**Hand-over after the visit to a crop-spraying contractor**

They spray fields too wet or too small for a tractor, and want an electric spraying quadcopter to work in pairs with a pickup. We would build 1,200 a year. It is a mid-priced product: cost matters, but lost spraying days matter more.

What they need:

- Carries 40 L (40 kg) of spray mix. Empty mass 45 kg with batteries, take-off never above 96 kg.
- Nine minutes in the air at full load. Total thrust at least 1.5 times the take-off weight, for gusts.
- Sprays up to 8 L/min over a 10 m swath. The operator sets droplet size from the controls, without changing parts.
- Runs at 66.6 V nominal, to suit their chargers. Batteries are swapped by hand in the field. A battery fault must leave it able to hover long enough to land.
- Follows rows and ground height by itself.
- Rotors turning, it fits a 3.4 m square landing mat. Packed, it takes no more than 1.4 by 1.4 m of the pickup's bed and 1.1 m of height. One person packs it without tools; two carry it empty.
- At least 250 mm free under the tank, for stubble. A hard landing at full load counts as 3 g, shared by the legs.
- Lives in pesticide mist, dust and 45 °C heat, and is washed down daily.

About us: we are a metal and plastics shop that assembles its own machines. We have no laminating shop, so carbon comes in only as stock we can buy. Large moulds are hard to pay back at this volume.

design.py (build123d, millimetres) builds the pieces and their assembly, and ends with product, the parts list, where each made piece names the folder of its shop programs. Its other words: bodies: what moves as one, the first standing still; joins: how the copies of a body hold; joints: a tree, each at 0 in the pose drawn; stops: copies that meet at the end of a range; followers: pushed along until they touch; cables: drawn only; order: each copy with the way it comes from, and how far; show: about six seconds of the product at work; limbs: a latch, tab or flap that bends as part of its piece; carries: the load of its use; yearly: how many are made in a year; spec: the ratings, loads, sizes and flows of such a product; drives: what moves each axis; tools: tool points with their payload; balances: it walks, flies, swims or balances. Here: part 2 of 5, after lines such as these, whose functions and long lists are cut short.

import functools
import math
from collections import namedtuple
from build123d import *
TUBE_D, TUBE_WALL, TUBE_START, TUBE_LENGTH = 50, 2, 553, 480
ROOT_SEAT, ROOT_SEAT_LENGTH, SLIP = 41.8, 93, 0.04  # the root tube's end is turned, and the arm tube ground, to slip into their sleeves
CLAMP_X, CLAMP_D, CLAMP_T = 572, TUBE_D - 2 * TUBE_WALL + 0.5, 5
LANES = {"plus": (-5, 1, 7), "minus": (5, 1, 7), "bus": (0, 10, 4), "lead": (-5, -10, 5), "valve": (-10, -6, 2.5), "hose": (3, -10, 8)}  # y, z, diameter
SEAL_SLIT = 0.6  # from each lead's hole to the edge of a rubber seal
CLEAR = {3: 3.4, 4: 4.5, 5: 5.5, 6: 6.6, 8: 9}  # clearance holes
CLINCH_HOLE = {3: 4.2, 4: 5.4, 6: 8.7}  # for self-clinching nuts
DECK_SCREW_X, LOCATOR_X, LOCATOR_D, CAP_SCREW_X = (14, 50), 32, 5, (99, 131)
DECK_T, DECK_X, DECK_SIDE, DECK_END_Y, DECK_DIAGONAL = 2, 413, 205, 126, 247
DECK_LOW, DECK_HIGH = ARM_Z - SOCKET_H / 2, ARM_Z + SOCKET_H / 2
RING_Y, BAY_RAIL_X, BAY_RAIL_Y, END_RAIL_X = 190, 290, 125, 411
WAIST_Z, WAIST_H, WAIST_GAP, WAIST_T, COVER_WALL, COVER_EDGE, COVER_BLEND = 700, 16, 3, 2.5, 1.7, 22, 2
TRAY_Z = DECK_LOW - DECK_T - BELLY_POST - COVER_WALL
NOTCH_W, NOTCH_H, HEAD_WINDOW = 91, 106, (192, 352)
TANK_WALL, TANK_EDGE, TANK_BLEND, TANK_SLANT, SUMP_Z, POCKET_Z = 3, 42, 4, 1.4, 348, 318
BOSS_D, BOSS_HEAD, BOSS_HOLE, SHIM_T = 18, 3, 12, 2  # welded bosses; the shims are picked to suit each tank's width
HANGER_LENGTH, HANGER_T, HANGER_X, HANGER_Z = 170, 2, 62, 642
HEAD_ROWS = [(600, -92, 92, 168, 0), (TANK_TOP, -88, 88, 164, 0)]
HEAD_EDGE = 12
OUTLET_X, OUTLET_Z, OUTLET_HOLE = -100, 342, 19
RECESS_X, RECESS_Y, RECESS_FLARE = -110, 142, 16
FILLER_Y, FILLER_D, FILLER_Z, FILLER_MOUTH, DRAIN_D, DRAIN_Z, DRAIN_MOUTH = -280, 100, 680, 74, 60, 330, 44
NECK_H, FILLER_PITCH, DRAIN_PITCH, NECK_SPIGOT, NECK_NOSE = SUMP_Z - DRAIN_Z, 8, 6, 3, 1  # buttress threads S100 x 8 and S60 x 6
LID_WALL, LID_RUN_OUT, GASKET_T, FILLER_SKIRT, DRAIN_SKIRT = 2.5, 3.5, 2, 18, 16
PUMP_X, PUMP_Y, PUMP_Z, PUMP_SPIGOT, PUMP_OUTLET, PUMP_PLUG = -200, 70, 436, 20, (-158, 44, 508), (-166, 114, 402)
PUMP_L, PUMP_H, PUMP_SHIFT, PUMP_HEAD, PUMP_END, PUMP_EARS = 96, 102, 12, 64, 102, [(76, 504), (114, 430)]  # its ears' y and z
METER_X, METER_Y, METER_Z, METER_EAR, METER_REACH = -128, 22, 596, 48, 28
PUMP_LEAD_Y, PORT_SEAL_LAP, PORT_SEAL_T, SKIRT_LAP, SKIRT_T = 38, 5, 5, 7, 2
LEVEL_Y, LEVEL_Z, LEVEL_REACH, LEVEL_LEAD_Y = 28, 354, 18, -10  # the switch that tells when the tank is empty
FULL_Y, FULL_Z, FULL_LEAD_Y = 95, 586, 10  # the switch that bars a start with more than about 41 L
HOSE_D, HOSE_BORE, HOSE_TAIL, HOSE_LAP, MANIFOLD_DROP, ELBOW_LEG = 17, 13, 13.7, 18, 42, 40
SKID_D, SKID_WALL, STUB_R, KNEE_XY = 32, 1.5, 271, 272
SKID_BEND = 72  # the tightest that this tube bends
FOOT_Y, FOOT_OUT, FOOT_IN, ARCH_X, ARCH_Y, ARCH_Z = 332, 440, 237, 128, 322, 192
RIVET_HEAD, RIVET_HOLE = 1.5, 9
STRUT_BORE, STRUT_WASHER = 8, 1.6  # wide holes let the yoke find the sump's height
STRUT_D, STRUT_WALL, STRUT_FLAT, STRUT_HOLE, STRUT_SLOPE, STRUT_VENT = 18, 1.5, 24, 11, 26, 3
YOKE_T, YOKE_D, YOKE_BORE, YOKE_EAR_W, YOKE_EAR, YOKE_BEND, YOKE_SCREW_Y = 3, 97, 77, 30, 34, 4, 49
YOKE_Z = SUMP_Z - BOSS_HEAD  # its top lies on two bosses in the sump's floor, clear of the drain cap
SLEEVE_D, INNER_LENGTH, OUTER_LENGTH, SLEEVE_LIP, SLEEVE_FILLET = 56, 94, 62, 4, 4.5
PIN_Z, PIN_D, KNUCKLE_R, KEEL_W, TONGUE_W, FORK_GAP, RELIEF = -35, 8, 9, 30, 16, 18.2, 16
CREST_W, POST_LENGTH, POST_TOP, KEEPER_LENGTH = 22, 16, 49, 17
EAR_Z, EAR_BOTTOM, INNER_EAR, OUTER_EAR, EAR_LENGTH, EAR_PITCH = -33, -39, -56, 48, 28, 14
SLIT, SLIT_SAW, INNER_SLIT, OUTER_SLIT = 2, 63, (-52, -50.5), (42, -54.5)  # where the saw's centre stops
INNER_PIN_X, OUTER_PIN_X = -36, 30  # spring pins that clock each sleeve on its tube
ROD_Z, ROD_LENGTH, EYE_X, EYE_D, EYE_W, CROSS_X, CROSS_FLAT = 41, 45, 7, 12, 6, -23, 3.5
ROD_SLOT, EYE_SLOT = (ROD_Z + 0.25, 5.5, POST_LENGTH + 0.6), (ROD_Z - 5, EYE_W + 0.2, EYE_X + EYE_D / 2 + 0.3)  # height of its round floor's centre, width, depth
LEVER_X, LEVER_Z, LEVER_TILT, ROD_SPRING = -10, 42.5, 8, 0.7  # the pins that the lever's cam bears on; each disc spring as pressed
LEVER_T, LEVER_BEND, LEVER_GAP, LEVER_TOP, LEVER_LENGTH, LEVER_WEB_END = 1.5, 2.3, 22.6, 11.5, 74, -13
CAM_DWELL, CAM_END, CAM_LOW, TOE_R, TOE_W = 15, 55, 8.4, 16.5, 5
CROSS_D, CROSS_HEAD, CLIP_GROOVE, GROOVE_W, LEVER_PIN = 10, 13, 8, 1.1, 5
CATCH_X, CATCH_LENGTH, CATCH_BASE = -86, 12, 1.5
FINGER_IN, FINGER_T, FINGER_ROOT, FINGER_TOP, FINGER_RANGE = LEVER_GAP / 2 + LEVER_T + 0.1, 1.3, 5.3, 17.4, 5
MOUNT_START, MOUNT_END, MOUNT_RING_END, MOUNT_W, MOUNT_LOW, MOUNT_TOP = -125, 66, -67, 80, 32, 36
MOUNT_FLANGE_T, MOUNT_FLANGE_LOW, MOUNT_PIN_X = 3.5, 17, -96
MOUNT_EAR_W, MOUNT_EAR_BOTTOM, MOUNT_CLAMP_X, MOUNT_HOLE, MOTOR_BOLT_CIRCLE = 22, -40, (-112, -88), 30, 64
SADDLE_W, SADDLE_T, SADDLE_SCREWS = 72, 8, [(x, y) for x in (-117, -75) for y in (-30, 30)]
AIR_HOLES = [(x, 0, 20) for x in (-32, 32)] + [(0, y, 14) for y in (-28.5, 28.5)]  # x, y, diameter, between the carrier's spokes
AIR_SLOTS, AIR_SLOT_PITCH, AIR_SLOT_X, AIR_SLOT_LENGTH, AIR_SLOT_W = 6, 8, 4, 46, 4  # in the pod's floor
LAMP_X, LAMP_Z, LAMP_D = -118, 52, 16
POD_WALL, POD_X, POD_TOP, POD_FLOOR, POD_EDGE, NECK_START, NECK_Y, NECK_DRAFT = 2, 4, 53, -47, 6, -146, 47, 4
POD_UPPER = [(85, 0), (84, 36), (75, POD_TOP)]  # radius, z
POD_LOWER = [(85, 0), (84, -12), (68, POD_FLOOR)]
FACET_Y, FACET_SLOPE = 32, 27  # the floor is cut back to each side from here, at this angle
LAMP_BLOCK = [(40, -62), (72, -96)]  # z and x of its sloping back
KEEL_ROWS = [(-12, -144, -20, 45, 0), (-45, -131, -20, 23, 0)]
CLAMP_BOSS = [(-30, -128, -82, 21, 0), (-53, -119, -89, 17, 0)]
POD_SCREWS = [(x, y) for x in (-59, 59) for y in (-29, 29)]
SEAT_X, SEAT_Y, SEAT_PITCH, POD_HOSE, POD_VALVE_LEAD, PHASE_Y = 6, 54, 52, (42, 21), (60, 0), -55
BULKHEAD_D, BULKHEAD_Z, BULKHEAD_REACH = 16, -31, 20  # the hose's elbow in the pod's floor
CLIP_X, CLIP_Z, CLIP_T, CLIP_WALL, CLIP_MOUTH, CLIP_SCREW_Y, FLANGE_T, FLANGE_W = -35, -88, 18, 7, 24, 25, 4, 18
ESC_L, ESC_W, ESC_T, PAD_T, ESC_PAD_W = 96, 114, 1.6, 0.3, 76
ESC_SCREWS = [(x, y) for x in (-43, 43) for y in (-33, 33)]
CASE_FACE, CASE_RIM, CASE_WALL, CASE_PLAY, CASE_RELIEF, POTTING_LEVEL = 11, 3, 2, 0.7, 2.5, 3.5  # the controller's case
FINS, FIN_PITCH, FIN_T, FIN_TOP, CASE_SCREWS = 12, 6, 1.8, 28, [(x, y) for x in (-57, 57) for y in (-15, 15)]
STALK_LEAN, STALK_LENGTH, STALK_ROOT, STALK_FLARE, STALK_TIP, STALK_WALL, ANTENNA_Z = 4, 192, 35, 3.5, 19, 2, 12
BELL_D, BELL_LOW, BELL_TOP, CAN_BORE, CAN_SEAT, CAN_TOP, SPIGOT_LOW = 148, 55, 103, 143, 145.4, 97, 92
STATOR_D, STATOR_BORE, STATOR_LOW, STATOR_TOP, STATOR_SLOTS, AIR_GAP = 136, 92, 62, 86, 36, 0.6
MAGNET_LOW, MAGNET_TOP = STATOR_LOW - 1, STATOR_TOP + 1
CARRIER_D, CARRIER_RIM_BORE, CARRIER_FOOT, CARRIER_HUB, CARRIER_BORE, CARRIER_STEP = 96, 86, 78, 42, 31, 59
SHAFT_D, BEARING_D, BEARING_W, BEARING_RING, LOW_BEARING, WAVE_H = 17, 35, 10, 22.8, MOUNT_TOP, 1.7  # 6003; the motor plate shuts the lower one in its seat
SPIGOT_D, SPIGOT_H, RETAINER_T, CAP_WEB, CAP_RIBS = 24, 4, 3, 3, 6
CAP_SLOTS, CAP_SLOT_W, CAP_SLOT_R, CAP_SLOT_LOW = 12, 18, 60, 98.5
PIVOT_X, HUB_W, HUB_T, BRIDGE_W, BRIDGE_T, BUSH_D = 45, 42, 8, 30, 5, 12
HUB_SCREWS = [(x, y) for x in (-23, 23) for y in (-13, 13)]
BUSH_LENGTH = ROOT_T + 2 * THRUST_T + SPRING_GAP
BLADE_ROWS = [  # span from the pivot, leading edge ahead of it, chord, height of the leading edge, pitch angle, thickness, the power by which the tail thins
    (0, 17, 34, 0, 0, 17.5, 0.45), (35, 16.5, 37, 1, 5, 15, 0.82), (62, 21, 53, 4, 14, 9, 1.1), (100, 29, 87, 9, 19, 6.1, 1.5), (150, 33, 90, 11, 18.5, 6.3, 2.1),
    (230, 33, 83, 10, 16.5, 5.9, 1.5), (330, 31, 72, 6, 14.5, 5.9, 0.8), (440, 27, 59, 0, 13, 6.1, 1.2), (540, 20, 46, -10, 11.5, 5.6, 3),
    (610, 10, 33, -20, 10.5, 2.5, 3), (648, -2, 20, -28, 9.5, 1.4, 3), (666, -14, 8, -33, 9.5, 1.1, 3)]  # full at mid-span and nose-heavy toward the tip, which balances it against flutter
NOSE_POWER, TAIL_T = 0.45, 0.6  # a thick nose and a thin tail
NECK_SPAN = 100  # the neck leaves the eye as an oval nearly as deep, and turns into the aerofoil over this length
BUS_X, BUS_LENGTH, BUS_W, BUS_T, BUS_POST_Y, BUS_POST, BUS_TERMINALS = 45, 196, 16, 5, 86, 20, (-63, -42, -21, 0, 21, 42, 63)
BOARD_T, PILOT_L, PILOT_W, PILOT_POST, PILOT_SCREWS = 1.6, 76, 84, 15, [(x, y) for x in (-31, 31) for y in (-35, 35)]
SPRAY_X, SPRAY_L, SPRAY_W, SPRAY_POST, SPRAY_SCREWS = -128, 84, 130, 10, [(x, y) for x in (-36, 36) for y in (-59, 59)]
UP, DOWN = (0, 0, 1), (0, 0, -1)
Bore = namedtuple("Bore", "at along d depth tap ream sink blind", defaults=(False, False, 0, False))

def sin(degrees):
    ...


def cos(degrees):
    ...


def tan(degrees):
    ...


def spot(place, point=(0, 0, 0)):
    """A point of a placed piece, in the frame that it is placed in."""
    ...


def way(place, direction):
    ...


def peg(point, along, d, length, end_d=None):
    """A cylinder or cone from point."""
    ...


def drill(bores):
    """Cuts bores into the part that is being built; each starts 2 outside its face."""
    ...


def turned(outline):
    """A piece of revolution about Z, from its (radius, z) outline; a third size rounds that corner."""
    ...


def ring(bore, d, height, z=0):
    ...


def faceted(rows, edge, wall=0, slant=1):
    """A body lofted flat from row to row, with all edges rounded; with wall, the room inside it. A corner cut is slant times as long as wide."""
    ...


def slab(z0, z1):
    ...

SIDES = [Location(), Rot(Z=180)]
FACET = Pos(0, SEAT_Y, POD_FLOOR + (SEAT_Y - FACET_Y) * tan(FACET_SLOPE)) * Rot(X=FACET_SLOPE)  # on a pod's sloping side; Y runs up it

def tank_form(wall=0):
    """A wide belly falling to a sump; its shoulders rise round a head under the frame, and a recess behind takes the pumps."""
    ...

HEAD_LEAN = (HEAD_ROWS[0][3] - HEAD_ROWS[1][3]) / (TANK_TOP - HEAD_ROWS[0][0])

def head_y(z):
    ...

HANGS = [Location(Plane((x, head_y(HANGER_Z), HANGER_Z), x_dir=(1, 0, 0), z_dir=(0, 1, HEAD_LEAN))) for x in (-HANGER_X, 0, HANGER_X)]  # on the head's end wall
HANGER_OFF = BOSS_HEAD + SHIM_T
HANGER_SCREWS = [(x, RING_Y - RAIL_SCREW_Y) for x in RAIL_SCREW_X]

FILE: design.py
HANGER_BORES = [Bore(spot(place, (0, 0, HANGER_OFF + HANGER_T)), way(place, DOWN), CLEAR[6], HANGER_T) for place in HANGS] + [
    Bore((x, y, DECK_LOW - DECK_T), DOWN, CLEAR[4], HANGER_T) for x, y in HANGER_SCREWS]


def hanger_section():
    top, low = DECK_LOW - DECK_T, HANGER_Z - 8
    leg = [(head_y(z) + HANGER_OFF + out, z) for out, z in ((0, top), (0, low), (HANGER_T, low), (HANGER_T, top - HANGER_T))]
    with BuildSketch() as section:
        Polygon(*leg, (RING_Y, top - HANGER_T), (RING_Y, top), align=None)
        for corner, radius in ((leg[0], 2 * HANGER_T), (leg[3], HANGER_T)):
            fillet(section.vertices().sort_by_distance((*corner, 0))[0], radius)
    return section.sketch


def make_tank_hanger():
    """An angle under each side rail; the tank hangs between the two, on bosses in shear"""
    with BuildPart() as hanger:
        extrude(Plane.YZ * hanger_section(), HANGER_LENGTH / 2, both=True)
        drill(HANGER_BORES)
    return hanger.part


SKIRT_Z = TRAY_Z + COVER_WALL
SKIRT_RISE = (SKIRT_Z - HEAD_ROWS[0][0]) * HEAD_LEAN
SKIRT_OUTLINE, SKIRT_OPENING = [size + 2 * SKIRT_LAP for size in HEAD_WINDOW], [2 * (half - SKIRT_RISE - 0.5) for half in HEAD_ROWS[0][2:4]]
SKIRT_SLOT_Y = head_y(SKIRT_Z + SKIRT_T / 2) + HANGER_OFF + HANGER_T / 2


def make_tank_skirt():
    """Closes the belly's window round the tank's head and its hangers"""
    with BuildPart() as skirt:
        with BuildSketch():
            RectangleRounded(*SKIRT_OUTLINE, 16)
            RectangleRounded(*SKIRT_OPENING, HEAD_EDGE, mode=Mode.SUBTRACT)
            with GridLocations(1, 2 * SKIRT_SLOT_Y, 1, 2):
                SlotCenterToCenter(HANGER_LENGTH, HANGER_T, mode=Mode.SUBTRACT)
        extrude(amount=SKIRT_T)
    return skirt.part


PUMP_SCREWS = [(side * y, z) for side in (-1, 1) for y, z in PUMP_EARS]
METER_SCREWS = [(y, METER_Z) for y in (-METER_EAR, METER_EAR)]
YOKE_SCREWS = [(0, y) for y in (-YOKE_SCREW_Y, YOKE_SCREW_Y)]
TANK_NUTS = [Bore(spot(side * place), way(side * place, DOWN), BOSS_HOLE, 5) for side in SIDES for place in HANGS] + [
    Bore((RECESS_X, y, z), (1, 0, 0), BOSS_HOLE, 5) for y, z in PUMP_SCREWS + METER_SCREWS] + [Bore((x, y, SUMP_Z), UP, BOSS_HOLE, 5) for x, y in YOKE_SCREWS]
TANK_BORES = TANK_NUTS + [Bore((0, 0, SUMP_Z), UP, DRAIN_MOUTH + 2 * NECK_SPIGOT, 5), Bore((OUTLET_X, 0, OUTLET_Z), (1, 0, 0), OUTLET_HOLE, 5),
                          Bore((OUTLET_X, LEVEL_Y, LEVEL_Z), (1, 0, 0), BOSS_HOLE, 5), Bore((RECESS_X, FULL_Y, FULL_Z), (1, 0, 0), BOSS_HOLE, 5)]
FILLER_HOLE = Bore((0, FILLER_Y, FILLER_Z - NECK_H), DOWN, FILLER_MOUTH + 2 * NECK_SPIGOT, 5)


def make_tank():
    with BuildPart() as tank:
        add(tank_form())
        add(tank_form(TANK_WALL), mode=Mode.SUBTRACT)
        drill(TANK_BORES + [FILLER_HOLE])
    return tank.part


def tank_neck(thread, mouth):
    """Spin-welded into the tank; its lip is z = 0."""
    r, spigot, end = thread / 2, mouth / 2 + NECK_SPIGOT - 0.05, -NECK_H - TANK_WALL
    return turned([(mouth / 2, 0), (r - NECK_NOSE, 0), (r, -NECK_NOSE), (r, -NECK_H), (spigot, -NECK_H), (spigot, end), (mouth / 2, end)])


def make_filler_neck():
    return tank_neck(FILLER_D, FILLER_MOUTH)


def make_drain_neck():
    return tank_neck(DRAIN_D, DRAIN_MOUTH)


def tank_lid(thread, skirt, grips, grip):
    """Its inside floor is z = 0, and its ribbed skirt hangs below."""
    r = thread / 2 + LID_WALL
    with BuildPart() as lid:
        add(turned([(0, 0), (thread / 2, 0), (thread / 2, -skirt), (r + 0.2, -skirt), (r - 0.1, LID_WALL - 1), (r - 1.1, LID_WALL), (0, LID_WALL)]))
        with BuildPart(mode=Mode.PRIVATE) as rib:
            for z, length, width in ((-skirt, grip + 1, 2.6), (LID_WALL - 1.5, grip + 0.4, 2)):
                with BuildSketch(Plane((r - 1, 0, z))):
                    Rectangle(length, width, align=(Align.MIN, Align.CENTER))
            loft()
        with PolarLocations(0, grips):
            add(rib.part)
    return lid.part


def make_filler_cap():
    with BuildPart() as cap:
        add(tank_lid(FILLER_D, FILLER_SKIRT, 24, 3))
        drill([Bore((0, 0, 0), UP, 12.2, LID_WALL)])  # for the breather
    return cap.part


def make_drain_cap():
    with BuildPart() as cap:
        add(tank_lid(DRAIN_D, DRAIN_SKIRT, 16, 4.5))
        with BuildSketch(Plane.XY.offset(LID_WALL)):  # a rib to turn it by
            Rectangle(40, 2.6)
        extrude(amount=5, taper=1)
    return cap.part


def make_strainer():
    """A slotted basket that hangs on the filler's lip"""
    r = FILLER_MOUTH / 2 - 0.5
    with BuildPart() as basket:
        add(turned([(0, -50), (r - 4, -50), (r, 0), (r + 3.5, 0), (r + 3.5, 1.5), (r - 1.5, 1.5), (r - 5.4, -48.5), (0, -48.5)]))
        with BuildSketch(Plane.XY.offset(-50)):
            for k in range(-8, 9):
                with Locations((0, 3.2 * k)):
                    Rectangle(2 * math.sqrt((r - 8) ** 2 - (3.2 * k) ** 2), 1.2)
        extrude(amount=1.5, mode=Mode.SUBTRACT)
    return basket.part


MANIFOLD_HALF = 29


def manifold_cores():
    """The two pump sockets and the passage down the branch."""
    sockets = [turned([(0, 0), (8.4, 0), (8.6, 12), (PUMP_SPIGOT / 2 + 0.1, 13), (PUMP_SPIGOT / 2 + 0.1, MANIFOLD_HALF - 1), (PUMP_SPIGOT / 2 + 0.8, MANIFOLD_HALF), (0, MANIFOLD_HALF)])]
    return [Rot(X=-90) * sockets[0], Rot(X=90) * sockets[0], peg((0, 0, -MANIFOLD_DROP), UP, 9.6, MANIFOLD_DROP, 8.6)]


def make_manifold():
    """The tee between the two pumps' inlets"""
    tail = HOSE_TAIL / 2
    with BuildPart() as tee:
        add(peg((0, -MANIFOLD_HALF, 0), (0, 1, 0), PUMP_SPIGOT + 6, 2 * MANIFOLD_HALF))
        add(turned([(0, 0), (0, -MANIFOLD_DROP), (6, -MANIFOLD_DROP), (tail, 3 - MANIFOLD_DROP), (tail, HOSE_LAP - MANIFOLD_DROP), (7.4, HOSE_LAP - MANIFOLD_DROP), (7.4, 0)]))
        add(manifold_cores(), mode=Mode.SUBTRACT)
    return tee.part


RISER_LENGTH = PUMP_Z - MANIFOLD_DROP - OUTLET_Z - ELBOW_LEG + 2 * HOSE_LAP
ELBOW_TAIL = 34
SUCTION_START, SUCTION_LENGTH = PUMP_X + ELBOW_TAIL - HOSE_LAP, OUTLET_X - 6 - (PUMP_X + ELBOW_TAIL - HOSE_LAP)


def make_riser_hose():
    return ring(HOSE_BORE, HOSE_D, RISER_LENGTH)


def make_suction_hose():
    return ring(HOSE_BORE, HOSE_D, SUCTION_LENGTH)


# Landing gear
def bent_tube(corners, radius, d, wall):
    with BuildPart() as tube:
        with BuildLine() as path:
            FilletPolyline(*corners, radius=radius)
        with BuildSketch(Plane(corners[0], z_dir=Vector(corners[1]) - Vector(corners[0]))):
            Circle(d / 2)
            Circle(d / 2 - wall, mode=Mode.SUBTRACT)
        sweep(path=path.wire())
    return tube.part


SKID_HALF = [(STUB_R * cos(45), STUB_R * sin(45), DECK_LOW), (KNEE_XY, KNEE_XY, DECK_LOW), (FOOT_OUT, FOOT_Y, SKID_D / 2), (FOOT_IN, FOOT_Y, SKID_D / 2), (ARCH_X, ARCH_Y, ARCH_Z)]
SKID_PATH = SKID_HALF + [(-x, y, z) for x, y, z in SKID_HALF[::-1]]
ARCH = Pos(0, ARCH_Y, ARCH_Z) * Rot(X=-STRUT_SLOPE)  # Y runs down the strut
SKID_BORES = [Bore(spot(ARCH, (0, 0, SKID_D / 2)), way(ARCH, DOWN), RIVET_HOLE, 4)]


def make_skid():
    with BuildPart() as skid:
        add(bent_tube(SKID_PATH, SKID_BEND, SKID_D, SKID_WALL))
        drill(SKID_BORES)
    return skid.part


# The yoke's ears lie in the plane of the struts' flattened ends
STRUT_FACE = SKID_D / 2 + RIVET_HEAD + 2 * STRUT_WALL
EAR_ROOT_Z = YOKE_Z - YOKE_T - YOKE_BEND * (1 - cos(STRUT_SLOPE))
EAR_ROOT_Y = ARCH_Y + (STRUT_FACE - (EAR_ROOT_Z - ARCH_Z) * cos(STRUT_SLOPE)) / sin(STRUT_SLOPE)
YOKE_FLAT = EAR_ROOT_Y - YOKE_BEND * sin(STRUT_SLOPE)
EAR = Pos(0, EAR_ROOT_Y, EAR_ROOT_Z) * Rot(X=-STRUT_SLOPE)
EAR_HOLE = YOKE_EAR - 13
STRUT_LENGTH = (Vector(spot(ARCH, (0, 0, STRUT_FACE))) - Vector(spot(EAR, (0, EAR_HOLE, 0)))).length + 2 * STRUT_HOLE


def yoke_outline(reach):
    with BuildSketch() as outline:
        Circle(YOKE_D / 2)
        Rectangle(YOKE_EAR_W, 2 * reach)
        Circle(YOKE_BORE / 2, mode=Mode.SUBTRACT)
        with Locations(*YOKE_SCREWS):
            Circle(CLEAR[6] / 2, mode=Mode.SUBTRACT)
    return outline.sketch


def make_sump_yoke():
    """Ties the two struts to each other round the drain, and is screwed to the tank."""
    with BuildPart() as yoke:
        extrude(Pos(0, 0, YOKE_Z - YOKE_T) * yoke_outline(YOKE_FLAT), YOKE_T, dir=UP)
        root = Face.make_rect(YOKE_EAR_W, YOKE_T, Plane((0, YOKE_FLAT, YOKE_Z - YOKE_T / 2), x_dir=(1, 0, 0), z_dir=(0, 1, 0)))
        bend = Solid.revolve(root, STRUT_SLOPE, Axis((0, YOKE_FLAT, YOKE_Z - YOKE_T - YOKE_BEND), (-1, 0, 0)))
        ear = Solid.make_box(YOKE_EAR_W, YOKE_EAR, YOKE_T, Plane((-YOKE_EAR_W / 2, 0, 0))) - peg((0, EAR_HOLE, 0), UP, CLINCH_HOLE[6], YOKE_T)
        add([side * part for side in SIDES for part in (bend, EAR * ear)])
    return yoke.part


def make_strut():
    """A tube along X with both ends pressed flat."""
    wide, taper = math.pi * (STRUT_D - STRUT_WALL) / 2 + STRUT_WALL, 1.2 * STRUT_D
    start, end = STRUT_LENGTH / 2 - STRUT_FLAT - taper, STRUT_LENGTH / 2 - STRUT_FLAT
    with BuildPart() as strut:
        for wall, mode in ((0, Mode.ADD), (STRUT_WALL, Mode.SUBTRACT)):
            for x, width, thick in ((start, STRUT_D + 0.02, STRUT_D), (end, wide, 2 * STRUT_WALL + 0.02 * wall)):
                with BuildSketch(Plane.YZ.offset(x)):
                    SlotOverall(width - 2 * wall, thick - 2 * wall)
            loft(mode=mode)
        with BuildSketch(Plane.YZ.offset(end)):
            SlotOverall(wide, 2 * STRUT_WALL)
        extrude(amount=STRUT_FLAT)
        with BuildSketch(Plane.YZ):
            SlotOverall(STRUT_D + 0.02, STRUT_D)
            SlotOverall(STRUT_D + 0.02 - 2 * STRUT_WALL, STRUT_D - 2 * STRUT_WALL, mode=Mode.SUBTRACT)
        extrude(amount=start)
        drill([Bore((STRUT_LENGTH / 2 - STRUT_HOLE, 0, STRUT_WALL), DOWN, STRUT_BORE, 2 * STRUT_WALL)])
        mirror(about=Plane.YZ)
        drill([Bore((0, 0, STRUT_D / 2), DOWN, STRUT_VENT, STRUT_D)])
    return strut.part


# Fold joint
def sleeve_section(bore):
    with BuildSketch() as section:
        Circle(SLEEVE_D / 2)
        Rectangle(CREST_W, POST_TOP + 1, align=(Align.CENTER, Align.MIN))
        Rectangle(KEEL_W, KNUCKLE_R + 1 - PIN_Z, align=(Align.CENTER, Align.MAX))
        Circle(bore / 2, mode=Mode.SUBTRACT)
    return section.sketch


def sleeve_side(side, length, ear, post):
    """Seen from the side: the barrel with the latch's post on top, and the knuckle and the clamp's ear below."""
    r = SLEEVE_D / 2
    a, b = abs(ear) - EAR_LENGTH / 2, abs(ear) + EAR_LENGTH / 2
    tail = [(b, EAR_BOTTOM)] + ([(b, -r), (length, -r)] if b < length else [])
    corners = [(0, POST_TOP), (0, PIN_Z - KNUCKLE_R), (5, PIN_Z - KNUCKLE_R), (20, -r), (a, -r), (a, EAR_BOTTOM), *tail, (length, r), (post, r), (post, POST_TOP)]
    with BuildSketch() as outline:
        Polygon(*[(side * x, z) for x, z in corners][::side], align=None)
        fillet(outline.vertices().filter_by(lambda v: abs(abs(v.Y) - r) < 0.01 and abs(v.X) < length), SLEEVE_FILLET)
        fillet(outline.vertices().filter_by(lambda v: v.Y == EAR_BOTTOM or (v.Y == POST_TOP and abs(v.X) == post)), 3)
        with Locations((0, PIN_Z)):
            Circle(KNUCKLE_R)
    return outline.sketch


def clamp_bores(places, z, width):
    """Clearance on one side of the slit, a thread on the other."""
    return [b for x in places for b in (Bore((x, -width / 2, z), (0, 1, 0), CLEAR[5], width / 2), Bore((x, SLIT / 2, z), (0, 1, 0), 5, (width - SLIT) / 2, tap=True))]


INNER_CLAMPS, OUTER_CLAMPS = ([ear - EAR_PITCH / 2, ear + EAR_PITCH / 2] for ear in (INNER_EAR, OUTER_EAR))


def sleeve(side, length, bore, ear, post, slot, slit):
    with BuildPart() as part:
        extrude(Plane.YZ * sleeve_section(bore - 0.8), length + KNUCKLE_R, both=True)
        extrude(Plane.XZ * sleeve_side(side, length, ear, post), SLEEVE_D, both=True, mode=Mode.INTERSECT)
        with BuildSketch(Plane.XZ):  # a land where the knuckle meets the stop face
            Polygon(*[(-side * x, PIN_Z + KNUCKLE_R - z) for x, z in ((0, 0), (1.8, 0), (2.9, 0.5), (0, 0.5))], align=None)
        extrude(amount=KEEL_W / 2, both=True)
        add(peg((side * SLEEVE_LIP, 0, 0), (side, 0, 0), bore, length), mode=Mode.SUBTRACT)
        add(peg((side * length, 0, 0), (-side, 0, 0), bore + 1, 1, bore - 1), mode=Mode.SUBTRACT)
        with BuildSketch(Plane.XZ):
            SlotCenterPoint((slit[0] + side * length, slit[1]), slit, SLIT_SAW)
        extrude(amount=SLIT / 2, both=True, mode=Mode.SUBTRACT)
        with BuildSketch(Plane.YZ):  # the rod's slot
            SlotCenterPoint((0, slot[0] + 10), (0, slot[0]), slot[1])
        extrude(amount=side * slot[2], mode=Mode.SUBTRACT)
        drill(clamp_bores([ear - EAR_PITCH / 2, ear + EAR_PITCH / 2], EAR_Z, KEEL_W))
    return part.part


RELIEF_Z, BUSH_SEAT = PIN_Z + KNUCKLE_R + 0.5, PIN_D + 2

INNER_BORES = [Bore((CATCH_X, 0, SLEEVE_D / 2), DOWN, 3, 8, tap=True), Bore((INNER_PIN_X, 0, SLEEVE_D / 2), DOWN, LOCATOR_D, 8)]
OUTER_BORES = [Bore((OUTER_PIN_X, 0, SLEEVE_D / 2), DOWN, LOCATOR_D, 4)]


def make_inner_sleeve():
    with BuildPart() as part:
        add(sleeve(-1, INNER_LENGTH, ROOT_SEAT, INNER_EAR, POST_LENGTH, ROD_SLOT, INNER_SLIT))
        with BuildSketch(Plane.XY.offset(RELIEF_Z)):  # the fork
            RectangleRounded(2 * (RELIEF + 6), FORK_GAP, SLEEVE_FILLET)
        extrude(amount=-3 * KNUCKLE_R, mode=Mode.SUBTRACT)
        drill([Bore((0, -KEEL_W / 2, PIN_Z), (0, 1, 0), PIN_D, KEEL_W), Bore((LEVER_X, -CREST_W / 2, LEVER_Z), (0, 1, 0), LEVER_PIN, CREST_W), *INNER_BORES])
    return part.part


def make_outer_sleeve():
    with BuildPart() as part:
        add(sleeve(1, OUTER_LENGTH, TUBE_D, OUTER_EAR, KEEPER_LENGTH, EYE_SLOT, OUTER_SLIT))
        with BuildSketch(Plane.XY.offset(RELIEF_Z)):  # the tongue's cheeks
            with GridLocations(1, TONGUE_W + KEEL_W, 1, 2):
                RectangleRounded(2 * RELIEF, KEEL_W, SLEEVE_FILLET)
        extrude(amount=-3 * KNUCKLE_R, mode=Mode.SUBTRACT)
        drill([Bore((0, -KEEL_W / 2, PIN_Z), (0, 1, 0), BUSH_SEAT, KEEL_W), Bore((EYE_X, -CREST_W / 2, ROD_Z), (0, 1, 0), LEVER_PIN, CREST_W), *OUTER_BORES])
    return part.part


LEVER_W = LEVER_GAP + 2 * LEVER_T
LEVER_BORES = [Bore((0, -LEVER_W / 2, 0), (0, 1, 0), CROSS_D + 0.2, LEVER_W, ream=True)]
CAM_R, CAM_AIM = math.hypot(LEVER_X - CROSS_X, LEVER_Z - ROD_Z) - LEVER_PIN / 2, math.degrees(math.atan2(LEVER_Z - ROD_Z, LEVER_X - CROSS_X)) - LEVER_TILT


def lever_cheek():
    """Shut, the cam's round part bears on the lever pin, so that no pull opens it, and the toe lies under that pin, so that the rod can't lift."""
    def polar(radius, angle):
        return radius * cos(CAM_AIM + angle), radius * sin(CAM_AIM + angle)
    nest, spring = Vector(polar(CAM_R + LEVER_PIN / 2, 0)), LEVER_TOP - LEVER_T - LEVER_BEND
    toe = [nest + Vector(polar(along, 0)) + Vector(polar(LEVER_PIN / 2 + down, -90)) for along, down in ((0, 0.2), (TOE_R - nest.length, 0.2), (TOE_R - nest.length - 2, TOE_W))]
    with BuildSketch() as cheek:
        with BuildLine():
            nose = RadiusArc(polar(CAM_R, 0), polar(CAM_R, CAM_DWELL), -CAM_R)
            ramp = TangentArc(nose @ 1, polar(CAM_LOW, CAM_END), tangent=nose % 1)
            Polyline(ramp @ 1, (0, spring + 0.8), (LEVER_WEB_END + 2, spring - 1), (LEVER_WEB_END, spring - 1), (LEVER_WEB_END, spring), (-LEVER_LENGTH, spring), (-LEVER_LENGTH, 2),
                     (-22, 2), (-6, -8.5), (6, -8.5), *toe[::-1])
            TangentArc(nose @ 0, toe[0], tangent=-(nose % 0))
        make_face()
        fillet(cheek.vertices().sort_by_distance((LEVER_WEB_END, spring - 1))[0], LEVER_T / 2)
    return cheek.sketch


def make_latch_lever():
    """A hardened channel on the cross pin, whose cheeks end in a cam and a toe; the cam is left bare and greased."""
    with BuildPart() as lever:
        with BuildSketch(Plane.YZ.offset(-LEVER_LENGTH)):
            RectangleRounded(LEVER_W, 2 * LEVER_TOP, LEVER_BEND + LEVER_T)
            RectangleRounded(LEVER_GAP, 2 * (LEVER_TOP - LEVER_T), LEVER_BEND, mode=Mode.SUBTRACT)
        extrude(amount=LEVER_LENGTH + LEVER_WEB_END)
        split(bisect_by=Plane.XY.offset(LEVER_TOP - LEVER_T - LEVER_BEND))
        for y in (LEVER_GAP / 2, -LEVER_W / 2):
            extrude(Plane.XZ.offset(y) * lever_cheek(), LEVER_T, dir=(0, -1, 0))
        drill(LEVER_BORES)
    return lever.part


CROSS_END = LEVER_W / 2 + 0.1
CROSS_OUTLINE = [(0, -CROSS_END - 1.5), (CROSS_HEAD / 2, -CROSS_END - 1.5), (CROSS_HEAD / 2, -CROSS_END), (CROSS_D / 2, -CROSS_END), (CROSS_D / 2, CROSS_END),
                 (CLIP_GROOVE / 2, CROSS_END), (CLIP_GROOVE / 2, CROSS_END + GROOVE_W), (CROSS_D / 2, CROSS_END + GROOVE_W), (CROSS_D / 2, CROSS_END + 2.5), (CROSS_D / 2 - 0.5, CROSS_END + 3), (0, CROSS_END + 3)]
ROD_HOLE, CROSS_FLAT_W = 5.2, 16


def make_cross_pin():
    """The latch rod slides through it, and pulls on its flat through two disc springs; a locknut sets their 500 N"""
    with BuildPart() as pin:
        add(turned(CROSS_OUTLINE))
        with Locations((-CROSS_FLAT, 0, 0)):
            Box(CROSS_D, CROSS_D, CROSS_FLAT_W, align=(Align.MAX, Align.CENTER, Align.CENTER), mode=Mode.SUBTRACT)
        drill([Bore((CROSS_D / 2, 0, 0), (-1, 0, 0), ROD_HOLE, CROSS_D)])
    return pin.part


CATCH_BORES = [Bore((0, CATCH_BASE, 0), (0, -1, 0), CLEAR[3], CATCH_BASE)]


def lever_catch_moulding():
    """A saddle on the sleeve's crest, with two ledges that stop the lever and two barbed fingers that hold it down; Y is up."""
    w, crest = FINGER_IN, CREST_W / 2 + 0.2
    half = [(crest, 0), (crest, -1.5), (crest + 1.5, -1.5), (crest + 1.5, 2.4), (w + FINGER_T, 4), (w + FINGER_T, FINGER_TOP), (w + 0.5, FINGER_TOP), (w - 0.7, 15.7), (w - 0.7, 15.2), (w, 14.2),
            (w, FINGER_ROOT), (crest, FINGER_ROOT), (crest, CATCH_BASE)]
    inside = [half[10], half[12]]
    with BuildPart() as catch:
        with BuildSketch() as outline:
            Polygon(*half, *[(-x, y) for x, y in half[::-1]], align=None)
            fillet(outline.vertices().filter_by(lambda v: (round(abs(v.X), 1), v.Y) in [(round(x, 1), y) for x, y in inside]), 0.7)
        end = offset(outline.sketch, -CATCH_LENGTH / 2 * tan(0.5), kind=Kind.INTERSECTION, mode=Mode.PRIVATE)  # the draft
        loft([Pos(0, 0, -CATCH_LENGTH / 2) * end, outline.sketch, Pos(0, 0, CATCH_LENGTH / 2) * end], ruled=True)
    return catch.part


def make_lever_catch():
    with BuildPart() as catch:
        add(lever_catch_moulding())
        drill(CATCH_BORES)
    return catch.part


def cable_clamp_outline():
    with BuildSketch() as outline:
        Circle(CLAMP_D / 2)
        for y, z, d in LANES.values():
            with Locations(Location((y, z), math.degrees(math.atan2(z, y)))):
                Circle(d / 2, mode=Mode.SUBTRACT)
                Rectangle(CLAMP_D, SEAL_SLIT, align=(Align.MIN, Align.CENTER), mode=Mode.SUBTRACT)
    return outline.sketch


def make_cable_clamp():
    """A rubber plug that grips each lead behind the fold; finished leads go in through its slits, and the other hand's is turned over"""
    with BuildPart() as plug:
        extrude(cable_clamp_outline(), CLAMP_T / 2, both=True)
    return plug.part


# Motor pod
def clamp_section():
    with BuildSketch() as section:
        Circle(SLEEVE_D / 2)
        with Locations((0, MOUNT_LOW)):
            Rectangle(SADDLE_W, SADDLE_T, align=(Align.CENTER, Align.MAX))
            Rectangle(SADDLE_W / 2, 2 * SADDLE_T, align=(Align.CENTER, Align.MAX))
        Rectangle(MOUNT_EAR_W, -MOUNT_EAR_BOTTOM, align=(Align.CENTER, Align.MAX))
        fillet(section.vertices().filter_by(lambda v: v.Y in (MOUNT_LOW, MOUNT_EAR_BOTTOM) or (v.Y == MOUNT_LOW - SADDLE_T and abs(v.X) < SADDLE_W / 2)), 2)
        Circle(TUBE_D / 2, mode=Mode.SUBTRACT)
    return section.sketch


SADDLE_BORES = [Bore((x, y, MOUNT_LOW), DOWN, 5, SADDLE_T, tap=True) for x, y in SADDLE_SCREWS] + [Bore((MOUNT_PIN_X, 0, MOUNT_LOW), DOWN, LOCATOR_D, SADDLE_T)]


def make_motor_clamp():
    """A slit ring that is pinned to the arm tube, with a table for the motor plate"""
    with BuildPart() as clamp:
        extrude(Plane.YZ.offset(MOUNT_START) * clamp_section(), MOUNT_RING_END - MOUNT_START, dir=(1, 0, 0))
        Box(-2 * MOUNT_START, SLIT, -2 * MOUNT_EAR_BOTTOM, align=(Align.CENTER, Align.CENTER, Align.MAX), mode=Mode.SUBTRACT)
        drill(clamp_bores(MOUNT_CLAMP_X, EAR_Z, MOUNT_EAR_W) + SADDLE_BORES)
    return clamp.part


MOTOR_BOLTS = [(MOTOR_BOLT_CIRCLE / 2 * cos(a), MOTOR_BOLT_CIRCLE / 2 * sin(a)) for a in (45, 135, 225, 315)]
PLATE_T = MOUNT_TOP - MOUNT_LOW
PLATE_BORES = [Bore((x, y, MOUNT_TOP), DOWN, d, PLATE_T) for d, places in ((MOUNT_HOLE, [(0, 0), (MOUNT_PIN_X, 0)]), (CLEAR[4], POD_SCREWS), (CLEAR[5], SADDLE_SCREWS + MOTOR_BOLTS)) for x, y in places] + [
    Bore((x, y, MOUNT_TOP), DOWN, d, PLATE_T) for x, y, d in AIR_HOLES] + [Bore((x, y, MOUNT_TOP), DOWN, 4, PLATE_T, tap=True) for x, y in CASE_SCREWS]


def plate_section():
    with BuildSketch() as section:
        with Locations((0, MOUNT_TOP)):
            Rectangle(MOUNT_W, MOUNT_TOP - MOUNT_FLANGE_LOW, align=(Align.CENTER, Align.MAX))
        with Locations((0, MOUNT_LOW)):
            Rectangle(MOUNT_W - 2 * MOUNT_FLANGE_T, MOUNT_LOW, align=(Align.CENTER, Align.MAX), mode=Mode.SUBTRACT)
        fillet(section.vertices(), 1)
    return section.sketch


def make_motor_plate():
    """A channel that carries the motor, and leads its cooling air along the controller's fins"""
    with BuildPart() as plate:
        extrude(Plane.YZ.offset(MOUNT_START) * plate_section(), MOUNT_END - MOUNT_START, dir=(1, 0, 0))
        drill(PLATE_BORES)
    return plate.part


CASE_BORES = [Bore((x, y, CASE_FACE), UP, 3, 6, tap=True, blind=True) for x, y in ESC_SCREWS]


def case_form(wall):
    """A tray, open downward, whose floor rises along both sides to clear the capacitors' leads; without a wall, the room inside it."""
    length, width = ESC_L + 2 * (CASE_PLAY + wall), ESC_W + 2 * (CASE_PLAY + wall)
    with BuildPart() as form:
        for amount, taper in ((CASE_RIM - CASE_FACE, 1.5 if wall else -1.5), (CASE_RELIEF + wall, 1.5)):
            with BuildSketch(Plane.XY.offset(CASE_FACE)):
                RectangleRounded(length, width, 3 + CASE_PLAY + wall)
            extrude(amount=amount, taper=taper)
        with BuildSketch(Plane.YZ):
            with Locations((0, CASE_FACE + wall)):
                Polygon((-ESC_PAD_W / 2 + wall, 0), (ESC_PAD_W / 2 - wall, 0), (ESC_PAD_W / 2 - wall + 2, 5), (-ESC_PAD_W / 2 + wall - 2, 5), align=None)
        extrude(amount=length, both=True, mode=Mode.SUBTRACT)
    return form.part


@functools.cache
def controller_case_casting():
    floor = CASE_FACE + CASE_WALL
    with BuildPart() as tray:
        add(case_form(CASE_WALL))
        with BuildSketch(Plane.XY.offset(floor)):
            with GridLocations(1, FIN_PITCH, 1, FINS):
                Rectangle(ESC_L + 2, FIN_T)
        extrude(amount=FIN_TOP - floor, taper=1.1)
        with BuildSketch(Plane.XY.offset(CASE_FACE)):  # a web to each of the four pillars that it hangs by
            with Locations(*[(x - math.copysign(6, x), y) for x, y in CASE_SCREWS]):
                SlotOverall(12, 3)
        extrude(amount=FIN_TOP - CASE_FACE, taper=1.2)
        add([peg((x, y, CASE_FACE), UP, 9, MOUNT_LOW - CASE_FACE, 8) for x, y in CASE_SCREWS] + [peg((x, y, floor), UP, 6.6, 8, 6.2) for x, y in ESC_SCREWS])
        add([case_form(0)] + [peg((x, y, CASE_FACE), UP, CLEAR[4], MOUNT_LOW - CASE_FACE, CLEAR[4] + 0.8) for x, y in CASE_SCREWS], mode=Mode.SUBTRACT)
    return tray.part


def make_controller_case():
    """The controller is potted in it; its fins stand in the air that the rotor cap draws through the pod"""
    with BuildPart() as tray:
        add(controller_case_casting())
        drill(CASE_BORES)
    return tray.part


def pod_drum(rows, wall):
    """From a little past the parting, with all edges rounded; the lower half is cut back to both sides."""
    (r0, _), (r1, z1), (_, end) = rows
    past = math.copysign(20, -end)
    half = [(r0 + (r1 - r0) * past / z1, past), *rows[1:]]
    with BuildPart() as drum:
        with BuildSketch(Plane.XZ):
            Polygon(*half, *[(-r, z) for r, z in half[::-1]], align=None)
            if wall:
                offset(amount=-wall, kind=Kind.INTERSECTION)
            split(bisect_by=Plane.YZ)
        revolve(axis=Axis.Z)
        for side in SIDES * (end < 0):
            split(bisect_by=Plane(side * FACET).offset(wall))
        fillet([e for e in drum.edges() if abs(e.center().Z - past) > 2 * POD_WALL and (e.geom_type != GeomType.LINE or abs(e.center().Y) > 1)], POD_EDGE - wall)
    return Pos(POD_X, 0, 0) * drum.part


def neck_row(z, x1, lean):
    """A row of the neck, which draws in from the parting."""
    return z, NECK_START + lean * z * tan(NECK_DRAFT / 2), x1, NECK_Y - lean * z * tan(NECK_DRAFT), 0


def tube_notch():
    return peg((NECK_START + 14, 0, 0), (-1, 0, 0), TUBE_D + 0.8, 80)


PILOT = 3.4  # for 4.2 thread-forming screws


DUCT_D, DUCT_LOW = CARRIER_FOOT + 1.4, MOUNT_TOP + 0.5  # a collar round the motor's foot, so that its air comes past the fins
LAMP_Y = NECK_Y - LAMP_Z * tan(NECK_DRAFT)
LAMP_BORES = [Bore((LAMP_X, side * LAMP_Y, LAMP_Z), (0, -side, 0), LAMP_D, POD_WALL + 2) for side in (1, -1)]


@functools.cache
def upper_form(wall):
    """The drum under the bell, and over the tube the lamp block, whose back slopes down to the drum's shoulder."""
    with BuildPart() as form:
        add(pod_drum(POD_UPPER, wall))
        add(faceted([neck_row(z, x, 1) for z, x in ((-20, -50), *LAMP_BLOCK)], POD_EDGE + 3, wall))
        split(bisect_by=Plane.XY)
    return form.part


@functools.cache
def upper_shell_moulding():
    with BuildPart() as shell:
        add(upper_form(0))
        add(upper_form(POD_WALL), mode=Mode.SUBTRACT)
        ceiling = POD_TOP - POD_WALL
        add([peg((x, y, MOUNT_TOP), UP, 8.4, ceiling - MOUNT_TOP + 0.5, 8.8) for x, y in POD_SCREWS])
        add([peg((x, y, MOUNT_TOP), UP, PILOT + 0.15, ceiling - MOUNT_TOP, PILOT - 0.15) for x, y in POD_SCREWS], mode=Mode.SUBTRACT)
        add(peg((0, 0, DUCT_LOW), UP, DUCT_D + 2.6, ceiling - DUCT_LOW + 0.5, DUCT_D + 3.8))
        add(peg((0, 0, DUCT_LOW), UP, DUCT_D, POD_TOP - DUCT_LOW, DUCT_D + 0.6), mode=Mode.SUBTRACT)
        with BuildSketch(Plane.XY.offset(POD_TOP)):
            with Locations((0, PHASE_Y)):
                SlotOverall(30, 9)
        extrude(amount=-3, mode=Mode.SUBTRACT)
        add(tube_notch(), mode=Mode.SUBTRACT)
    return shell.part


def make_upper_shell():
    with BuildPart() as shell:
        add(upper_shell_moulding())
        drill(LAMP_BORES)
    return shell.part


SEAT_SCREWS = [(x, 0) for x in (-SEAT_PITCH / 2, SEAT_PITCH / 2)]
SEAT_PAD = 2  # the wall is doubled behind each seat
CLIP_SCREWS = [(CLIP_X, y) for y in (-CLIP_SCREW_Y, CLIP_SCREW_Y)]
WELL_FLOOR = MOUNT_LOW - 2.5
POD_PORTS = [(POD_HOSE[0], side * POD_HOSE[1], BULKHEAD_D + 0.3) for side in (1, -1)] + [(*POD_VALVE_LEAD, 9)]  # the leads pass with their plugs; the spare ones drain the pod
POD_FACETS = [Pos(SEAT_X, 0, 0) * side * FACET for side in SIDES]
SEAT_BORES = [Bore(spot(place, (x, y, 0)), way(place, UP), CLEAR[4] if x else 11, POD_WALL + SEAT_PAD) for place in POD_FACETS for x, y in SEAT_SCREWS + [(0, 0)]]


@functools.cache
def lower_form(wall):
    """The drum, and under the tube a keel with a boss over the clamp's screws."""
    (z, x0, x1, y, _), low = KEEL_ROWS
    keel = [(20, NECK_START + (x0 - NECK_START) * 20 / z, x1, NECK_Y + (y - NECK_Y) * 20 / z, 0), *KEEL_ROWS]
    with BuildPart() as form:
        add([pod_drum(POD_LOWER, wall), faceted(keel, POD_EDGE + 3, wall), faceted(CLAMP_BOSS, POD_EDGE + 3, wall)])
        split(bisect_by=Plane.XY, keep=Keep.BOTTOM)
    return form.part


def seat_pad():
    with BuildPart() as pad:
        with BuildSketch(Plane.XY.offset(POD_WALL / 2)):
            SlotCenterToCenter(SEAT_PITCH, 24)
        extrude(amount=POD_WALL / 2 + SEAT_PAD, taper=45)
    return pad.part


@functools.cache
def lower_shell_moulding():
    with BuildPart() as wells:
        add([peg((x, y, POD_FLOOR), UP, 15.6, MOUNT_LOW - POD_FLOOR, 13) for x, y in POD_SCREWS])
        add(lower_form(POD_WALL / 2) + slab(0, MOUNT_LOW), mode=Mode.INTERSECT)
    with BuildPart() as shell:
        add(lower_form(0))
        add(lower_form(POD_WALL), mode=Mode.SUBTRACT)
        add([wells.part, *[place * seat_pad() for place in POD_FACETS]])
        add([peg((x, y, POD_FLOOR), UP, 11.8, WELL_FLOOR - POD_FLOOR, 9.2) for x, y in POD_SCREWS], mode=Mode.SUBTRACT)
        add([peg((x, y, POD_FLOOR + 1), UP, 8.8, 12, 8.4) for x, y in CLIP_SCREWS])
        add([peg((x, y, POD_FLOOR), UP, PILOT + 0.15, 13, PILOT - 0.15) for x, y in CLIP_SCREWS], mode=Mode.SUBTRACT)
        add([peg((x, y, WELL_FLOOR), UP, CLEAR[4], 3) for x, y in POD_SCREWS], mode=Mode.SUBTRACT)
        drill([Bore((x, y, POD_FLOOR), UP, d, POD_WALL) for x, y, d in POD_PORTS])
        with BuildSketch(Plane.XY.offset(POD_FLOOR)):
            with Locations((AIR_SLOT_X, 0)), GridLocations(AIR_SLOT_PITCH, 1, AIR_SLOTS, 1):
                SlotOverall(AIR_SLOT_LENGTH, AIR_SLOT_W, rotation=90)
        extrude(amount=POD_WALL, mode=Mode.SUBTRACT)
        add(tube_notch(), mode=Mode.SUBTRACT)
    return shell.part


def make_lower_shell():
    with BuildPart() as shell:
        add(lower_shell_moulding())
        drill(SEAT_BORES)
    return shell.part


CLIP_DROP = POD_FLOOR - CLIP_Z


def clip_pins(reach=0):
    return [peg((x, reach, 0), (0, -1, 0), CLEAR[4], FLANGE_T + reach) for x in (-CLIP_SCREW_Y, CLIP_SCREW_Y)]


def make_leg_clip():
    """Snaps onto the leg when the arm is folded, and at 50 Shore D holds it with about 40 N; Y is up."""
    r = SKID_D / 2 + 0.5
    with BuildPart() as clip:
        with BuildSketch():
            Rectangle(2 * CLIP_SCREW_Y + 12, FLANGE_T, align=(Align.CENTER, Align.MAX))
            Rectangle(2 * r + 6, CLIP_DROP, align=(Align.CENTER, Align.MAX))
            with Locations((-8.5, -FLANGE_T - 1), (8.5, -FLANGE_T - 1)):
                RectangleRounded(13, CLIP_DROP - r, 3, align=(Align.CENTER, Align.MAX), mode=Mode.SUBTRACT)
            with Locations((0, -CLIP_DROP)):
                Circle(r + CLIP_WALL)
                Circle(r, mode=Mode.SUBTRACT)
                Polygon((-CLIP_MOUTH / 2, 0), (-CLIP_MOUTH / 2, -13), (-r - 1, -20), (-r - 1, -30), (r + 1, -30), (r + 1, -20), (CLIP_MOUTH / 2, -13), (CLIP_MOUTH / 2, 0), align=None, mode=Mode.SUBTRACT)
        extrude(amount=CLIP_T / 2, both=True)
        add(clip_pins(), mode=Mode.SUBTRACT)
    return clip.part


def seat_flange(r, lean=0):
    """The foot that a stalk or an atomiser is screwed to its pod's side by; its edge leans with the way that it leaves the mould."""
    with BuildPart() as flange:
        for z, draft in ((0, 0), (-FLANGE_T, 0.1)):
            with BuildSketch(Plane((0, z * tan(lean), z))):
                Circle(r - draft)
                RectangleRounded(SEAT_PITCH + FLANGE_W - 2 * draft, FLANGE_W - 2 * draft, 7 - draft)
        loft(ruled=True)
    return flange.part


FLANGE_BORES = [Bore((x, y, 0), DOWN, CLEAR[4], FLANGE_T) for x, y in SEAT_SCREWS]
STALK_SEAT = Rot(X=FACET_SLOPE - STALK_LEAN)  # the flange, from the stalk's own axis
STALK_BORES = [Bore(spot(STALK_SEAT, b.at), way(STALK_SEAT, b.along), b.d, b.depth) for b in FLANGE_BORES]


def stalk_cone(wall):
    root, tip, end = STALK_ROOT / 2 - wall, STALK_TIP / 2 - wall, wall - STALK_LENGTH
    with BuildPart() as cone:
        add(turned([(0, 12), (root + STALK_FLARE + 0.6, 12), (root + STALK_FLARE - 0.3, -2 * ANTENNA_Z), (root, -42), (root - 0.9, -74), (root - 3.3, -134), (tip, end), (0, end)]))
        fillet(cone.edges().filter_by(GeomType.CIRCLE).sort_by(Axis.Z)[0], 6 - wall)
    return cone.part


@functools.cache
def antenna_stalk_moulding():
    with BuildPart() as stalk:
        add([STALK_SEAT * seat_flange(STALK_ROOT / 2 + STALK_FLARE + 3, FACET_SLOPE - STALK_LEAN), stalk_cone(0)])
        split(bisect_by=Plane(STALK_SEAT), keep=Keep.BOTTOM)
        add(stalk_cone(STALK_WALL), mode=Mode.SUBTRACT)
    return stalk.part


def make_antenna_stalk():
    with BuildPart() as stalk:
        add(antenna_stalk_moulding())
        drill(STALK_BORES)
    return stalk.part


def board(length, width, screws, hole, thickness=BOARD_T):
    with BuildPart() as pcb:
        with BuildSketch():
            RectangleRounded(length, width, 3)
            for screw in screws:
                with Locations(screw):
                    Circle(hole / 2, mode=Mode.SUBTRACT)
        extrude(amount=thickness)
    return pcb.part


def make_motor_controller():
    return board(ESC_L, ESC_W, ESC_SCREWS, 3.2, ESC_T)


def make_thermal_pad():
    return board(ESC_L, ESC_PAD_W, ESC_SCREWS, CLEAR[3], PAD_T)


def make_flight_controller():
    return board(PILOT_L, PILOT_W, PILOT_SCREWS, 4.3)


def make_spray_board():
    return board(SPRAY_L, SPRAY_W, SPRAY_SCREWS, 3.2)


BUS_TAPS = [Bore((0, y, BUS_T), DOWN, 5, BUS_T, tap=True) for y in BUS_TERMINALS]


def busbar_blank():
    return board(BUS_W, BUS_LENGTH, [(0, -BUS_POST_Y), (0, BUS_POST_Y)], CLEAR[6], BUS_T)


def make_busbar():
    with BuildPart() as bar:
        add(busbar_blank())
        drill(BUS_TAPS)
    return bar.part


# Motor
def carrier_section(grow=0):
    """A wheel: hub, rim, and four spokes with a boss each."""
    with BuildSketch() as section:
        Circle(CARRIER_D / 2 + grow)
        Circle(CARRIER_RIM_BORE / 2, mode=Mode.SUBTRACT)
        Circle(CARRIER_HUB / 2)
        for angle in (45, 135):
            Rectangle(CARRIER_RIM_BORE + 2, 4, rotation=angle)
        with Locations(*MOTOR_BOLTS):
            Circle(5.5)
        Circle(CARRIER_BORE / 2 - grow, mode=Mode.SUBTRACT)
    return section.sketch


HIGH_BEARING = STATOR_TOP - BEARING_W
CARRIER_OUTSIDE = [(CARRIER_FOOT / 2, MOUNT_TOP), (CARRIER_FOOT / 2, CARRIER_STEP), (CARRIER_D / 2, CARRIER_STEP), (CARRIER_D / 2, STATOR_LOW),
                   (STATOR_BORE / 2 - 0.02, STATOR_LOW), (STATOR_BORE / 2 - 0.02, STATOR_TOP - 0.8), (STATOR_BORE / 2 - 0.8, STATOR_TOP)]
CARRIER_INSIDE = [(BEARING_D / 2 + 0.5, STATOR_TOP), (BEARING_D / 2, STATOR_TOP - 0.5), (BEARING_D / 2, HIGH_BEARING - WAVE_H), (CARRIER_BORE / 2, HIGH_BEARING - WAVE_H),
                  (CARRIER_BORE / 2, LOW_BEARING + BEARING_W), (BEARING_D / 2 - 0.007, LOW_BEARING + BEARING_W), (BEARING_D / 2 - 0.007, MOUNT_TOP + 0.5), (BEARING_D / 2 + 0.5, MOUNT_TOP)]
CARRIER_BORES = [Bore((x, y, MOUNT_TOP), UP, 5, 13, tap=True, blind=True) for x, y in MOTOR_BOLTS]


def make_stator_carrier():
    with BuildPart() as carrier:
        extrude(Pos(0, 0, MOUNT_TOP) * carrier_section(0.5), STATOR_TOP - MOUNT_TOP, dir=UP)
        add(turned(CARRIER_OUTSIDE + CARRIER_INSIDE), mode=Mode.INTERSECT)
        drill(CARRIER_BORES)
    return carrier.part


CAP_STOCK, CAP_BOSS, CAP_RIM, CAP_SEAT = 0.5, 27, 139, CAN_SEAT - 0.1
CAP_BORES = [Bore((x, y, BELL_TOP), DOWN, 5, 10, tap=True) for x, y in HUB_SCREWS]


def cap_slots(grow=0):
    with BuildPart() as slots:
        with BuildSketch(Plane.XY.offset(CAP_SLOT_LOW - grow)):
            with PolarLocations(CAP_SLOT_R - grow, CAP_SLOTS, start_angle=180 / CAP_SLOTS):
                RectangleRounded(CAP_SLOT_W + 2 * grow, CAP_SLOT_W + 2 * grow, 2 + grow, align=(Align.MIN, Align.CENTER))
        extrude(amount=BELL_TOP + CAP_STOCK - CAP_SLOT_LOW + grow, taper=-3)
    return slots.part


@functools.cache
def rotor_cap_casting():
    top, web = BELL_TOP + CAP_STOCK, BELL_TOP - CAP_WEB
    with BuildPart() as cap:
        add(turned([(SHAFT_D / 2 - 0.4, top), (SHAFT_D / 2 - 1.2, STATOR_TOP - CAP_STOCK), (CAP_BOSS / 2 - 0.8, STATOR_TOP - CAP_STOCK), (CAP_BOSS / 2, web - 1.5), (CAP_BOSS / 2 + 1.5, web),
                    (CAP_RIM / 2 - 1.5, web), (CAP_RIM / 2, web - 1.5), (CAP_RIM / 2 + 0.5, SPIGOT_LOW), (CAN_SEAT / 2 + 0.3, SPIGOT_LOW), (CAN_SEAT / 2 + 0.6, CAN_TOP - CAP_STOCK),
                    (BELL_D / 2 + 0.4, CAN_TOP - CAP_STOCK), (BELL_D / 2 + 0.7, top)]))
        with BuildSketch(Plane.XY.offset(web)):  # ribs, which draw air up through the pod and the motor, and throw it out of the rim's slots
            with PolarLocations((CAP_BOSS + CAP_RIM) / 4, CAP_RIBS, start_angle=30):
                Rectangle((CAP_RIM - CAP_BOSS) / 2 + 3, 3)
        extrude(amount=-5, taper=4)
        add([peg((x, y, web), DOWN, 11, 7, 10) for x, y in HUB_SCREWS])
        add([peg((x, y, web - 7), UP, 3.8, top - web + 7, 2.8) for x, y in HUB_SCREWS], mode=Mode.SUBTRACT)
        add([peg((x, 0, web), UP, 10.5, top - web, 10) for x in (-PIVOT_X, PIVOT_X)], mode=Mode.SUBTRACT)  # for the blade screws' tips
        add(cap_slots(), mode=Mode.SUBTRACT)
    return cap.part


def make_rotor_cap():
    with BuildPart() as cap:
        add(rotor_cap_casting())
        add(turned([(SHAFT_D / 2, STATOR_TOP), (BEARING_RING / 2, STATOR_TOP), (BEARING_RING / 2, STATOR_TOP + 1.5), (CAP_SEAT / 2, STATOR_TOP + 1.5), (CAP_SEAT / 2, CAN_TOP),
                    (BELL_D / 2, CAN_TOP), (BELL_D / 2, BELL_TOP - 3), (BELL_D / 2 - 3, BELL_TOP), (SHAFT_D / 2 + 0.5, BELL_TOP), (SHAFT_D / 2, BELL_TOP - 0.5)]), mode=Mode.INTERSECT)
        drill(CAP_BORES)
    return cap.part


CAN_INSIDE = [(CAN_SEAT / 2 + 0.4, CAN_TOP), (CAN_SEAT / 2, CAN_TOP - 0.4), (CAN_SEAT / 2, MAGNET_TOP + 1.2), (CAN_BORE / 2, MAGNET_TOP),
              (CAN_BORE / 2, MAGNET_LOW), (CAN_SEAT / 2, MAGNET_LOW - 1.2), (CAN_SEAT / 2, BELL_LOW)]


def make_rotor_can():
    """The back iron, thick only behind the magnets."""
    return turned([(BELL_D / 2, BELL_LOW), (BELL_D / 2, CAN_TOP), *CAN_INSIDE])


SHAFT_LOW = LOW_BEARING + 0.6
SHAFT_OUTSIDE = [(SHAFT_D / 2 - 0.6, SHAFT_LOW), (SHAFT_D / 2, SHAFT_LOW + 0.6), (SHAFT_D / 2, STATOR_TOP), (SHAFT_D / 2 + 0.02, STATOR_TOP + 1), (SHAFT_D / 2 + 0.02, BELL_TOP),
                 (SPIGOT_D / 2 - 0.02, BELL_TOP), (SPIGOT_D / 2 - 0.02, BELL_TOP + SPIGOT_H - 0.6), (SPIGOT_D / 2 - 0.6, BELL_TOP + SPIGOT_H)]
SHAFT_THREAD, SHAFT_HOLLOW_D, SHAFT_HOLLOW = 16, 11, 40


def make_rotor_shaft():
    """Pressed into the cap; its head centres the hub"""
    with BuildPart() as shaft:
        add(turned([(0, SHAFT_LOW), *SHAFT_OUTSIDE, (0, BELL_TOP + SPIGOT_H)]))
        drill([Bore((0, 0, SHAFT_LOW), UP, 6, SHAFT_THREAD, tap=True, blind=True), Bore((0, 0, BELL_TOP + SPIGOT_H), DOWN, SHAFT_HOLLOW_D, SHAFT_HOLLOW, blind=True)])
    return shaft.part


SPACER_D, SPACER_BORE, SPACER_LENGTH = 22, 17.2, HIGH_BEARING - LOW_BEARING - BEARING_W

def make_bearing_spacer():
    return ring(SPACER_BORE, SPACER_D, SPACER_LENGTH)


# Hub and blades
HUB_BORES = [Bore((x, y, HUB_T), DOWN, CLEAR[5], HUB_T, sink=11.4) for x, y in HUB_SCREWS] + [
    Bore((x, 0, HUB_T), DOWN, 8, HUB_T, tap=True) for x in (-PIVOT_X, PIVOT_X)] + [Bore((0, 0, HUB_T), DOWN, SPIGOT_D, HUB_T, ream=True)]


def hub_outline():
    with BuildSketch() as outline:
        SlotCenterToCenter(2 * PIVOT_X, HUB_W)
    return outline.sketch


def make_hub_plate():
    with BuildPart() as plate:
        extrude(hub_outline(), HUB_T, dir=UP)
        drill(HUB_BORES)
    return plate.part


def bridge_outline():
    with BuildSketch() as outline:
        SlotCenterToCenter(2 * PIVOT_X, BRIDGE_W)
        SlotOverall(PIVOT_X, 12, mode=Mode.SUBTRACT)
        with Locations((-PIVOT_X, 0), (PIVOT_X, 0)):
            Circle(4.2, mode=Mode.SUBTRACT)
    return outline.sketch


def make_hub_bridge():
    with BuildPart() as bridge:
        extrude(bridge_outline(), BRIDGE_T, dir=UP)
    return bridge.part


BUSH_BORE = 8.1
BUSH_OUTSIDE = [(BUSH_D / 2 - 0.1, 0), (BUSH_D / 2 - 0.1, BUSH_LENGTH - 0.4), (BUSH_D / 2 - 0.5, BUSH_LENGTH)]


def make_blade_bush():
    return turned([(BUSH_BORE / 2, 0), *BUSH_OUTSIDE, (BUSH_BORE / 2, BUSH_LENGTH)])


def faired(rows):
    """The rows, and between each two another on a fair curve through them; the first column is the span."""
    slopes = [[(q - p) / (b[0] - a[0]) for p, q in zip(a, b)] for a, b in zip(rows[:1] + rows, rows[1:] + rows[-1:])]
    between = [[(p + q) / 2 + (b[0] - a[0]) * (m - n) / 8 for p, q, m, n in zip(a, b, sa, sb)] for a, b, sa, sb in zip(rows, rows[1:], slopes, slopes[1:])]
    return sorted(map(tuple, rows + between))


STATIONS = faired(BLADE_ROWS)


def blade_point(row, along, side=0):
    """A point of a blade section, a fraction along its chord: on the camber line, or on the upper (1) or lower (-1) face."""
    span, lead, chord, high, pitch, thick, tail = row
    foil = min(max(span, 0) / NECK_SPAN, 1)
    camber = 0.16 * chord * along * (1 - along) * foil
    crest = NOSE_POWER / (NOSE_POWER + tail)
    half = (thick * (along / crest) ** NOSE_POWER * ((1 - along) / (1 - crest)) ** tail + TAIL_T * along) / 2 if side else 0
    back, up = along * chord, camber + side * half
    return Vector(span, lead - back * cos(pitch) - up * sin(pitch), high - back * sin(pitch) + up * cos(pitch))
